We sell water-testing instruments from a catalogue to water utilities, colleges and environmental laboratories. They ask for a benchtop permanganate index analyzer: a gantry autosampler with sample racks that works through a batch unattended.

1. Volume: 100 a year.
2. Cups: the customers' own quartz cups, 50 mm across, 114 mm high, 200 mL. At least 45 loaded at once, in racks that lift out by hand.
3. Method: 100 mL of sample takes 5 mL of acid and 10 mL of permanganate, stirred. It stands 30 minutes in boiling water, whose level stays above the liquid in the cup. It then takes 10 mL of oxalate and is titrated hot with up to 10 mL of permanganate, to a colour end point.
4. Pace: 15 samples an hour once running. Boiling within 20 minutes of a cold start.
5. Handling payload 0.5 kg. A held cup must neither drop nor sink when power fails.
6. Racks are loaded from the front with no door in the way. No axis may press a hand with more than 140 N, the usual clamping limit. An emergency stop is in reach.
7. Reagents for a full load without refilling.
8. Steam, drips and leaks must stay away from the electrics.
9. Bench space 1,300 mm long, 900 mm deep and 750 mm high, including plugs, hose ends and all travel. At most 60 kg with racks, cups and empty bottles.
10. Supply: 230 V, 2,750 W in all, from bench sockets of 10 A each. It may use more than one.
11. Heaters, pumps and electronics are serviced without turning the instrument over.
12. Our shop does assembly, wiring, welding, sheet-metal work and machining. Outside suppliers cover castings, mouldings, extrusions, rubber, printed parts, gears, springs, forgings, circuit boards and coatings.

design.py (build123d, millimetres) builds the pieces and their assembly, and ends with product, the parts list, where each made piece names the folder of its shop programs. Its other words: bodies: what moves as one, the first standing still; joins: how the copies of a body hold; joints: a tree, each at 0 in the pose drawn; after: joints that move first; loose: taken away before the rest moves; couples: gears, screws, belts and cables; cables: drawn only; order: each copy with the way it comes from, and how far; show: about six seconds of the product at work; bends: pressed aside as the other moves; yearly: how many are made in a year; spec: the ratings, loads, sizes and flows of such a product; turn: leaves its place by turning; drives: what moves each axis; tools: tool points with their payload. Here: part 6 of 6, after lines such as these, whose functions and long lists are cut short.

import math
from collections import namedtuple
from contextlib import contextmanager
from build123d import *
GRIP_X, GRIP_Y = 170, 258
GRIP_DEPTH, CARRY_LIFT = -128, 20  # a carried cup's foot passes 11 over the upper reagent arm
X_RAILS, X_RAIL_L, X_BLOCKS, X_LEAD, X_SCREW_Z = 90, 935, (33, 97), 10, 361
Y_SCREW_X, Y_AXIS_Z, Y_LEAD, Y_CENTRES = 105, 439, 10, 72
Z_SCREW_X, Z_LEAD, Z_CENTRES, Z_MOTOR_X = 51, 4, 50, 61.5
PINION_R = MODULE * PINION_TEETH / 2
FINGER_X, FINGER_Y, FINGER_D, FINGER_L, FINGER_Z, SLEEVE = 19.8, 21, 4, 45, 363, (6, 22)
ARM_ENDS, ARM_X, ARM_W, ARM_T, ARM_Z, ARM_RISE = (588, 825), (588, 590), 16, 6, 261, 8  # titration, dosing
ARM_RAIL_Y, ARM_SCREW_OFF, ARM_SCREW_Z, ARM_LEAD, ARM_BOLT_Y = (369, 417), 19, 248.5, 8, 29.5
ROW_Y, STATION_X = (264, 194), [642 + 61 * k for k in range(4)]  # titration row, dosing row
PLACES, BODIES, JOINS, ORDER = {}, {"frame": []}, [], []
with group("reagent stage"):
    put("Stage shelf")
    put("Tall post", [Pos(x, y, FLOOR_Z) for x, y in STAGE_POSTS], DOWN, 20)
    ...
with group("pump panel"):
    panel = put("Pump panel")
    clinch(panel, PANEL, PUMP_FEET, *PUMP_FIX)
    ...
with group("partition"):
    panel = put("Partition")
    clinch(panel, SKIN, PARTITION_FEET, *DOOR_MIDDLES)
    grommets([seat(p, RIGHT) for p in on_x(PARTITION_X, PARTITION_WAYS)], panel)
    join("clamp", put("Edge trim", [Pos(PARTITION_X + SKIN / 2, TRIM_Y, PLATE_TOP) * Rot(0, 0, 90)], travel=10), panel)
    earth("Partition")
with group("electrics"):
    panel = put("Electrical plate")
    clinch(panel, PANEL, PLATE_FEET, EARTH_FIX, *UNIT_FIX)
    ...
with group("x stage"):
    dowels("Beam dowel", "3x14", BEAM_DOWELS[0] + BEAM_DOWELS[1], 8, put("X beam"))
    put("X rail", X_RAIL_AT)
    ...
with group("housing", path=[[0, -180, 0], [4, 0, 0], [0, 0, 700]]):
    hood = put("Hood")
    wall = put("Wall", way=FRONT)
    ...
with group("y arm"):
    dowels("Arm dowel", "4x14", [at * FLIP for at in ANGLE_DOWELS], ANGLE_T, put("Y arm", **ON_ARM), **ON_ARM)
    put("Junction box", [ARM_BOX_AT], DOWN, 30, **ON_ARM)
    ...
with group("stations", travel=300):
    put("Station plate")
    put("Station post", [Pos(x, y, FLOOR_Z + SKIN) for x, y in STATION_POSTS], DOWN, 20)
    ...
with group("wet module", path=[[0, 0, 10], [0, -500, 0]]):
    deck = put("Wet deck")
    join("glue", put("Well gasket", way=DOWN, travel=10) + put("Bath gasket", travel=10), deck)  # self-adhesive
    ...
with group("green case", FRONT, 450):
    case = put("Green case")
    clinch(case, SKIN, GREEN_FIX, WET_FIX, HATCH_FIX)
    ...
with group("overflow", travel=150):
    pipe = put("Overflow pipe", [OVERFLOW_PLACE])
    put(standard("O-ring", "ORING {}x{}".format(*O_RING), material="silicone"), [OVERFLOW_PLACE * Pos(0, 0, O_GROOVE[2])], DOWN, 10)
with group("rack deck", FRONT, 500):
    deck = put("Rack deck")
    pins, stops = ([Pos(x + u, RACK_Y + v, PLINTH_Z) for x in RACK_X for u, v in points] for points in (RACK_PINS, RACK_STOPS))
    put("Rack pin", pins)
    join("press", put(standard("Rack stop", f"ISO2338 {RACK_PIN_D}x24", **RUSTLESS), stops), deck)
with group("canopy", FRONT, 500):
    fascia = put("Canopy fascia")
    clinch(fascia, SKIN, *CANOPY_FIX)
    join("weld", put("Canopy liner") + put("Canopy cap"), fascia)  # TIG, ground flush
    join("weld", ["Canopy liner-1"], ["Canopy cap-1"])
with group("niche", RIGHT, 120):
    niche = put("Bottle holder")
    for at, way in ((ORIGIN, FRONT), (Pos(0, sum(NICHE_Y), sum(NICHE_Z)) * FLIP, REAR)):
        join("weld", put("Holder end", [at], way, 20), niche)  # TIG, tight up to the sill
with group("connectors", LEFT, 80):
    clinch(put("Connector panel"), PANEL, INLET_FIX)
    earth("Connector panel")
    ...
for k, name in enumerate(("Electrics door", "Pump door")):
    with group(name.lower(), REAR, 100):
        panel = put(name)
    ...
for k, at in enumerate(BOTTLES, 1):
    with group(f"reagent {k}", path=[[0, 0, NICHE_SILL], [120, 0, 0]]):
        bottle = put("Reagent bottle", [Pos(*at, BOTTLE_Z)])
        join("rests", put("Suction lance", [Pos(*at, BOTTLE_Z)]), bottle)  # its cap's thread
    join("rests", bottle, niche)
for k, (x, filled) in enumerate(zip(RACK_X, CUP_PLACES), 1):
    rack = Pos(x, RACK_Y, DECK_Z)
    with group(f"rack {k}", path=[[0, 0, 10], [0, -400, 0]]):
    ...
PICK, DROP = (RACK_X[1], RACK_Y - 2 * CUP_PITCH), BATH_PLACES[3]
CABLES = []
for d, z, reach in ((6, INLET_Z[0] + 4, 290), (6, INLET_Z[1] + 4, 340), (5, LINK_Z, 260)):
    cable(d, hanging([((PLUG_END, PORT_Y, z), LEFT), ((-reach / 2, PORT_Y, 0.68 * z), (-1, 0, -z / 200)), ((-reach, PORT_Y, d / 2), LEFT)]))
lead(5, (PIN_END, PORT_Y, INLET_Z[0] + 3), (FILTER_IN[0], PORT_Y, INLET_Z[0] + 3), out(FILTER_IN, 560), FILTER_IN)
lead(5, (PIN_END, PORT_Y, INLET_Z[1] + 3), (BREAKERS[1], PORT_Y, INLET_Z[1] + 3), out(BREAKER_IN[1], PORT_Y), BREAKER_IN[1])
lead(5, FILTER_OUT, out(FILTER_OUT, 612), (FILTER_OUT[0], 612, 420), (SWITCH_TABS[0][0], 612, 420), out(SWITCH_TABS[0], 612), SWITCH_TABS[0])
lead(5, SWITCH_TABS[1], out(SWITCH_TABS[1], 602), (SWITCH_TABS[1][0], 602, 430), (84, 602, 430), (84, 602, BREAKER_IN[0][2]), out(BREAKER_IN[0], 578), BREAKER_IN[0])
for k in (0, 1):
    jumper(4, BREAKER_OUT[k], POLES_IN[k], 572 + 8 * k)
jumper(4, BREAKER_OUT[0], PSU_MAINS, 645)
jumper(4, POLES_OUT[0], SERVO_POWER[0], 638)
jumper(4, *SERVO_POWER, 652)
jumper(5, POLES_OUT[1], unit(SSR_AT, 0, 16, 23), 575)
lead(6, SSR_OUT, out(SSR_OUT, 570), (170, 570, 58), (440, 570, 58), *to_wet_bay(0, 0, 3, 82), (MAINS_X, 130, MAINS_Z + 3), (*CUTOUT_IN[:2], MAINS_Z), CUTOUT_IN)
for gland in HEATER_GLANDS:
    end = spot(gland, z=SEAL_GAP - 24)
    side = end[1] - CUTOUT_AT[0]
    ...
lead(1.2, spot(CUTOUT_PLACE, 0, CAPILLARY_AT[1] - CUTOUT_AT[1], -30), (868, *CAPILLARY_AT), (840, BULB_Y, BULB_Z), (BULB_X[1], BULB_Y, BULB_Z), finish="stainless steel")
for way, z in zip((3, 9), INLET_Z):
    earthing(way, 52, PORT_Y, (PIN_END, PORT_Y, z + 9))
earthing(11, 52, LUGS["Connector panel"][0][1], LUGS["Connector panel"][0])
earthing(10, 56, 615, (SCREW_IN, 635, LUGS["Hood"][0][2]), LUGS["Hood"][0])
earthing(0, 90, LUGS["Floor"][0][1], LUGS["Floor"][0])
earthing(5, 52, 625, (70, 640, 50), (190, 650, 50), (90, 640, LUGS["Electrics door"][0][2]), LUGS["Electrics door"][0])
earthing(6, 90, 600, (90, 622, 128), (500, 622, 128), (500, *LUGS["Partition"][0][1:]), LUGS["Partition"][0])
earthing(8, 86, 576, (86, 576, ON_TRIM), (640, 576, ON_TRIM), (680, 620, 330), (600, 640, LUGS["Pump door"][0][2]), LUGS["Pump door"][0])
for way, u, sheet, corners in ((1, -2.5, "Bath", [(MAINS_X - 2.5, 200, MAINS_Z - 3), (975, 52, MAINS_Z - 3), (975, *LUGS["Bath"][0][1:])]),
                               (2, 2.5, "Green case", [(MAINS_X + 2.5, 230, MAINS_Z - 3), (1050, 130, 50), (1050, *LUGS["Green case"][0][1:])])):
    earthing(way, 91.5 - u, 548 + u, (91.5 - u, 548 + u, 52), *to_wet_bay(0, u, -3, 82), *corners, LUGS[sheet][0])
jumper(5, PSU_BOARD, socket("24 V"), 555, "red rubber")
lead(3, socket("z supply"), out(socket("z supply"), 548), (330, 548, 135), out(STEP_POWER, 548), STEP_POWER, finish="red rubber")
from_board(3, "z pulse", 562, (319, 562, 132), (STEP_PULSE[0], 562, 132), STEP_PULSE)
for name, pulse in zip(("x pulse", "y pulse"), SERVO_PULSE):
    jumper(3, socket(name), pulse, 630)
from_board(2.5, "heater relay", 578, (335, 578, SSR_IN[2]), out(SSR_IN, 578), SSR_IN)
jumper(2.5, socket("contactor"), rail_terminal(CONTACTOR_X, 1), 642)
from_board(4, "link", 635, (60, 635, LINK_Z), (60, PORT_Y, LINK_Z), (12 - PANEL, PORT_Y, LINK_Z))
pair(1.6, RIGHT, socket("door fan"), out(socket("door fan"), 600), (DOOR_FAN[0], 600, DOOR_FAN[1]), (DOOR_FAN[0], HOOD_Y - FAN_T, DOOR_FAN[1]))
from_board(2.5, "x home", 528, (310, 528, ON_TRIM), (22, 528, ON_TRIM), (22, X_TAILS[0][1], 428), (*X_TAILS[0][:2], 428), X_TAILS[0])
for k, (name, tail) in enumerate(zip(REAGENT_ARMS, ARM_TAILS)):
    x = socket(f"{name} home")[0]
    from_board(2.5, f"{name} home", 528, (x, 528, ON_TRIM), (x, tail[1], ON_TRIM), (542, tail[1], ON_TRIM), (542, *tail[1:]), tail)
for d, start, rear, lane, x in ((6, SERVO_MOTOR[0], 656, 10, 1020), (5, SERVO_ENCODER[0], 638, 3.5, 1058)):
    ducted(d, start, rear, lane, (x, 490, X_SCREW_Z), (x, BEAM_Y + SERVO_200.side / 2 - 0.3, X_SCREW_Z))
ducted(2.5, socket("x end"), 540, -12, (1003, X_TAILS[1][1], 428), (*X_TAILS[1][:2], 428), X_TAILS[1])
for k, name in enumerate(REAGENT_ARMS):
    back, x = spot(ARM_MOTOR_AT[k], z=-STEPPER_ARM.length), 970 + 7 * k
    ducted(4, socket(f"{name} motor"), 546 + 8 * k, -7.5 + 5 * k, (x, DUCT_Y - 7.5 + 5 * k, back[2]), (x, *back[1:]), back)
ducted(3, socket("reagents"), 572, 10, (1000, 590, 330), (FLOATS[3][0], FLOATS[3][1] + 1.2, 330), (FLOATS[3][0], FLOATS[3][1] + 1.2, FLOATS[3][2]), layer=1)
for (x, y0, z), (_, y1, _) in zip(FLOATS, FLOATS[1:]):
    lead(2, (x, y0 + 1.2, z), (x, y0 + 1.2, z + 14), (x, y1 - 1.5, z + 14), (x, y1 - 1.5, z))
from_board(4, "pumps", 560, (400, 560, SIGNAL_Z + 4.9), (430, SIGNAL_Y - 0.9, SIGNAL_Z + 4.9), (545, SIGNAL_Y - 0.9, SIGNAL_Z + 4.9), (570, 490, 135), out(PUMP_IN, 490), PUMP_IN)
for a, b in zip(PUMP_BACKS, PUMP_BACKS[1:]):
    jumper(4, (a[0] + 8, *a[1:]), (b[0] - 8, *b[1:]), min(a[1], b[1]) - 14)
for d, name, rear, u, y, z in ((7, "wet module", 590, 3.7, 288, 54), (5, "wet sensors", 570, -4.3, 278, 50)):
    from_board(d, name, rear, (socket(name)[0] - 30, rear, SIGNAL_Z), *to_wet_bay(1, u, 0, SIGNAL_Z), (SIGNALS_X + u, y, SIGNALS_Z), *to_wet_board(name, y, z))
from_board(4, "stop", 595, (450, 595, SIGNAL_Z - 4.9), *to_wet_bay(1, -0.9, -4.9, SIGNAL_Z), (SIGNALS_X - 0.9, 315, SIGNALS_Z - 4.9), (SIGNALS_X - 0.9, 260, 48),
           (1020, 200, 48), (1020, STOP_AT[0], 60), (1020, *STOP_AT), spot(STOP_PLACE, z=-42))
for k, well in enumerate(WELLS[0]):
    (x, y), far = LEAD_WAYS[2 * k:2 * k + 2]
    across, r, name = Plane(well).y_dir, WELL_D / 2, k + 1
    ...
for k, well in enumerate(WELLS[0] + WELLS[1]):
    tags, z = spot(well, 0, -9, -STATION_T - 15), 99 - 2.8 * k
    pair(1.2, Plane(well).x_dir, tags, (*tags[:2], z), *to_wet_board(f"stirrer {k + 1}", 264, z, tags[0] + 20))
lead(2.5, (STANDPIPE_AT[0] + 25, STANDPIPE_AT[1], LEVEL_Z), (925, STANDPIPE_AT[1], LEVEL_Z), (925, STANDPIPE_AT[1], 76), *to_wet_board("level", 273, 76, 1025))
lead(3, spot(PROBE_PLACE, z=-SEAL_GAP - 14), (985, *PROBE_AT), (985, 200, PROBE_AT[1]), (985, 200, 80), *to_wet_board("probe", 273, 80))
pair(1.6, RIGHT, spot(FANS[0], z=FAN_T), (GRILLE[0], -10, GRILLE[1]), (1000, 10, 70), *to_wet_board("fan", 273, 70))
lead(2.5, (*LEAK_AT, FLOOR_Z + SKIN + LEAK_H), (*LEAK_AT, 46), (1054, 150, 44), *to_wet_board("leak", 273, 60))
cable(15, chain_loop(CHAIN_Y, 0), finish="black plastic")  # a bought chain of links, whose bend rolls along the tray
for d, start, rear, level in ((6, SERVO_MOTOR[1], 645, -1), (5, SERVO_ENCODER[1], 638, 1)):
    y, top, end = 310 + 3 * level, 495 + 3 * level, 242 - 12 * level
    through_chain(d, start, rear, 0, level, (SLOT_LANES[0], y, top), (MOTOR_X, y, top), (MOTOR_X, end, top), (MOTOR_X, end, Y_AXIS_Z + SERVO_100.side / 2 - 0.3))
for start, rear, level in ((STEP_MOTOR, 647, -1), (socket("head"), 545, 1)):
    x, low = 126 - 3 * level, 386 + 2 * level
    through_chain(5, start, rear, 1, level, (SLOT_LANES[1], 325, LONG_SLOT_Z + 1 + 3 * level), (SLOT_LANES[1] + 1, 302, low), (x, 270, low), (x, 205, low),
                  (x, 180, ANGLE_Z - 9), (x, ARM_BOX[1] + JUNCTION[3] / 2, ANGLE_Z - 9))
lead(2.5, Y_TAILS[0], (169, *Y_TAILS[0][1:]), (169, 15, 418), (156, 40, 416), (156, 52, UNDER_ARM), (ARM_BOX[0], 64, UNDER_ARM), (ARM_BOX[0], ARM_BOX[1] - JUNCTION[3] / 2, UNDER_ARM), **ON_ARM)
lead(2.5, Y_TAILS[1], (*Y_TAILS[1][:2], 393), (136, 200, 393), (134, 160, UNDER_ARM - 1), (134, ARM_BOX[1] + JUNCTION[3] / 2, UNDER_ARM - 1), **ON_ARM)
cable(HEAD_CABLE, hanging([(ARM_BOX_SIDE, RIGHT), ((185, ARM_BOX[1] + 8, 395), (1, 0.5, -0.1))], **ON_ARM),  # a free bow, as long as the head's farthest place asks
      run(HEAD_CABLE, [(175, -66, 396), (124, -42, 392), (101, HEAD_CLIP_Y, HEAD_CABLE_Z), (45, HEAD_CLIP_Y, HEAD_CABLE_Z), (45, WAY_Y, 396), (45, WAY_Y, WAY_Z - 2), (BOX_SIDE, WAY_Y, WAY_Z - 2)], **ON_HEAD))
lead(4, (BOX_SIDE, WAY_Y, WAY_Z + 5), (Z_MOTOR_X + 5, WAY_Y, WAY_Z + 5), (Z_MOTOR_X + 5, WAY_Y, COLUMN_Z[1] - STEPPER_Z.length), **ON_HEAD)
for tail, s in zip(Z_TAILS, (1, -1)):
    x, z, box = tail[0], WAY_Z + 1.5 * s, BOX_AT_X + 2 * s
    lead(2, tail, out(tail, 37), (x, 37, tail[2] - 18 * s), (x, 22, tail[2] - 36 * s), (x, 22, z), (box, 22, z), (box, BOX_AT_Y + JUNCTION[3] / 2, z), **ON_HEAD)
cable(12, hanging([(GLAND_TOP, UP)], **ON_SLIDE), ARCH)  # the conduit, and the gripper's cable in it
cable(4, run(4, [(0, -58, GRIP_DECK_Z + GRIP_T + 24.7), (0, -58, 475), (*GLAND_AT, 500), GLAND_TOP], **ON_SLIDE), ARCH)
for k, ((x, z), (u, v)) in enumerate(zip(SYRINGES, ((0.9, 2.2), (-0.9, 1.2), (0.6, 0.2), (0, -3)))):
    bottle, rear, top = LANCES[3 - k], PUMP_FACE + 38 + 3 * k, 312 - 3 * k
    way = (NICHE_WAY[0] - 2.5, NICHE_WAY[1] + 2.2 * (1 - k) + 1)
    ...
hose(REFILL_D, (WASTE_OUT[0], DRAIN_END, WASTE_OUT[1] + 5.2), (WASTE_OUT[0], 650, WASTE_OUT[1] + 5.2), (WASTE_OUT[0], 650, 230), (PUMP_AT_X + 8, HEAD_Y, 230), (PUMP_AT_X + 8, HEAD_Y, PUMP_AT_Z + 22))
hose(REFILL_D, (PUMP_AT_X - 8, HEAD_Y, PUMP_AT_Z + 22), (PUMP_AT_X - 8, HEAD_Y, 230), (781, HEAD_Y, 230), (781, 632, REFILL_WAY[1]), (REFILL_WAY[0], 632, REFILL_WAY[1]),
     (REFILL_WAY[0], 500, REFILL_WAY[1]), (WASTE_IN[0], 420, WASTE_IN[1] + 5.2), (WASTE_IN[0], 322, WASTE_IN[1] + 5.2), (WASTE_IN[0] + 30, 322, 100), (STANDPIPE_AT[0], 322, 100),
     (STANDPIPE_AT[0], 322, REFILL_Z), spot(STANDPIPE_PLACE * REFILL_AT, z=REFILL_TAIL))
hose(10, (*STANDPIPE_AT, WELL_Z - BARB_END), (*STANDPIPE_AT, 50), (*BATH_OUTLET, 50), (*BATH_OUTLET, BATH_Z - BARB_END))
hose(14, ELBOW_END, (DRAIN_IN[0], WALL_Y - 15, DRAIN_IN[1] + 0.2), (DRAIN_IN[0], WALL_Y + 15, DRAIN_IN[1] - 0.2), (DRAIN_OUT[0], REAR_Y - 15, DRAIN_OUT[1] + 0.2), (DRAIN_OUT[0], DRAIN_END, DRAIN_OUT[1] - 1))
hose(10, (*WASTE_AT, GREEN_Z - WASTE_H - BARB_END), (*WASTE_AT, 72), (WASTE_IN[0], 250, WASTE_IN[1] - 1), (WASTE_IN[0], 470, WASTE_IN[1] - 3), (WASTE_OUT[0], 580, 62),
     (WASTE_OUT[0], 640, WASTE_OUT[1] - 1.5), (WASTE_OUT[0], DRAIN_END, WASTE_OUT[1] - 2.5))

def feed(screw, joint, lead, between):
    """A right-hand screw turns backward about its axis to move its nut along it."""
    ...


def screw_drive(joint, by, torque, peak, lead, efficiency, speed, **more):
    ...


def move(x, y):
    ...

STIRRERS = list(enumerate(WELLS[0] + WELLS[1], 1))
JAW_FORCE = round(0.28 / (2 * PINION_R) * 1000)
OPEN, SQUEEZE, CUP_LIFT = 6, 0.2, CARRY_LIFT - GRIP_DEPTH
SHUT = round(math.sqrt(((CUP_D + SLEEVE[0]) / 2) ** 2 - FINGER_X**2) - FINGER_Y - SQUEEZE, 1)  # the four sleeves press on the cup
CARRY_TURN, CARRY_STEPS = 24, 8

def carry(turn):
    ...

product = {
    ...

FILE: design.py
    "couples": [
        feed("x screw", "x", X_LEAD, ["X screw-1", "X nut-1"]),
        feed("y screw", "y", Y_LEAD, ["Y screw-1", "Y nut-1"]),
        feed("z screw", "z", Z_LEAD, ["Z screw-1", "Z nut-1"]),
        *[feed(f"{name} screw", f"{name} arm", ARM_LEAD, [f"Arm screw-{k}", f"Arm nut-{k}"]) for k, name in enumerate(REAGENT_ARMS, 1)],
        {"follows": "y motor", "drive": "y screw", "between": ["Y pulley-2", "Y pulley-1"], "belt": "Y belt-1"},
        {"follows": "z motor", "drive": "z screw", "between": ["Z pulley-2", "Z pulley-1"], "belt": "Z belt-1"},
        {"follows": "pinion", "drive": "grip", "ratio": math.degrees(1 / PINION_R), "between": ["Pinion-1", "Jaw-1"]},
        {"follows": "front jaw", "drive": "pinion", "ratio": math.radians(PINION_R), "between": ["Jaw-2", "Pinion-1"]},
    ],
    "drives": [  # the deck is open, so the drives' current limits are set to 140 N on X and Y, and to 80 N on Z; a stall stops all axes
        screw_drive("x", ["X motor-1", "X motor shaft-1"], 0.64, 1.9, X_LEAD, 0.9, 250),
        screw_drive("y", ["Y motor-1", "Y motor shaft-1"], 0.32, 0.95, Y_LEAD, 0.85, 200),
        screw_drive("z", ["Z motor-1", "Z motor shaft-1"], 0.18, 0.42, Z_LEAD, 0.42, 80, brake=True),  # rated at 1,200 rpm
        {"joint": "grip", "by": ["Gripper motor-1", "Gripper motor shaft-1"], "rated": JAW_FORCE, "peak": 2 * JAW_FORCE, "speed": 37},
        *[screw_drive(f"{name} arm", [f"Arm motor-{k}", f"Arm screw-{k}"], 0.18, 0.26, ARM_LEAD, 0.5, 60) for k, name in enumerate(REAGENT_ARMS, 1)],
        *[{"joint": f"stirrer {k}", "by": [f"Stirrer motor-{k}", f"Stirrer shaft-{k}"], "rated": 0.001, "peak": 0.002, "speed": 3600} for k, _ in STIRRERS],
    ],
    "tools": [{"on": "Jaw-1", "at": [GRIP_X, GRIP_Y, FINGER_Z + SLEEVE[1] / 2], "payload_kg": 0.5}],

    # Rails
    #   230 V 10 A, upper inlet: breaker 2, contactor, solid state relay, thermal cut-out, two bath heaters (8.7 A)
    #   230 V 4 A, lower inlet: filter, mains switch, breaker 1, power supply; through the contactor, the two servo drives
    #   24 V 18.8 A, power supply: controller board, 15.7 A with everything on at once, in five branches with a fuse each:
    #     logic, 2 A: converters for 5 V 1 A (processor, colour sensors, encoder) and 5 V 1 A (stirrers)
    #     field, 2 A: sensors, lamps, fans, stop button and the coils that it feeds (0.5 A)
    #     well heaters, 7.5 A (5 A); pumps, 7.5 A (4.5 A); motors, 7.5 A (Z drive, arms and gripper, 5.3 A)
    #     pumps and motors have an 8 A relay each, whose coils, like the contactor's, are fed through the stop button
    #   earth: a lead and a terminal of the earth bar each for both inlets, connector panel, floor, hood, partition, both doors, bath and green case
    # Loads
    #   X motor and encoder: servo drive 1 (4.8 A peak), two cables through the duct
    #   Y motor and encoder: servo drive 2 (4.8 A peak), through the cable chain and the wall's slot
    #   Z motor, encoder and brake: stepper drive (3 A), through the chain, the arm's box, the hanging loop and the head's box
    #   gripper motor (0.3 A) and its encoder: bridge and counter on the board, by the head cable and the arched conduit; the count at which
    #     the jaws stall tells a cup (-1.4) from none (-3), and they open to a count, short of their stop
    #   arm motors (1 A): two stepper modules on the board, each with its cable through the duct
    #   eight proximity sensors, stop button, bottles' floats (in series): 24 V inputs of the board, by their leads or the head cable
    #   stirrers, lamps, well heaters (1.25 A) and their thermistors, colour sensors, level sensor, leak sensor, bath probe, front fan:
    #     a keyed socket each on the wet board, which has a resistor for each lamp, and two cables to the controller board
    #   pumps: 24 V and RS-485 from the board, looped from pump to pump; door fan: the board; computer: RS-232 at the round socket
    "cables": CABLES,  # with the tubes, hoses and conduit; a cable of several cores is drawn as one
    "bends": [["Slot brush-1", "Tongue-1"]],
    "order": ORDER,
    "show": [
        {"move": {**move(*PICK), "grip": OPEN}, "seconds": 1.2},
        {"move": {"z": GRIP_DEPTH}, "seconds": 0.8},
        {"move": {"grip": SHUT}, "seconds": 0.2},
        {"move": {"z": CARRY_LIFT, "sample cup.slide": CUP_LIFT}, "seconds": 0.8},
        *[carry(-CARRY_TURN * k / CARRY_STEPS) for k in range(1, CARRY_STEPS + 1)],
        {"move": {"z": GRIP_DEPTH, "sample cup.slide": 0}, "seconds": 0.8},
        {"move": {"grip": OPEN}, "seconds": 0.2},
        {"move": {"z": 0}, "seconds": 0.7},
        {"move": {**move(STATION_X[0], ROW_Y[0]), "dosing arm": STATION_X[3] - ARM_X[1], "titration arm": STATION_X[2] - ARM_X[0],
                  "stirrer 3": 1440, "stirrer 8": 1440}, "seconds": 1.4},
    ],
    "spec": {"grams": 46000, "volts": 230, "watts": 2750,
             "hot": {**{f"Well heater-{k}": 85 for k in range(1, len(STATION_X) + 1)}, "Bath heater-1": 110, "Bath heater-2": 110}},
}
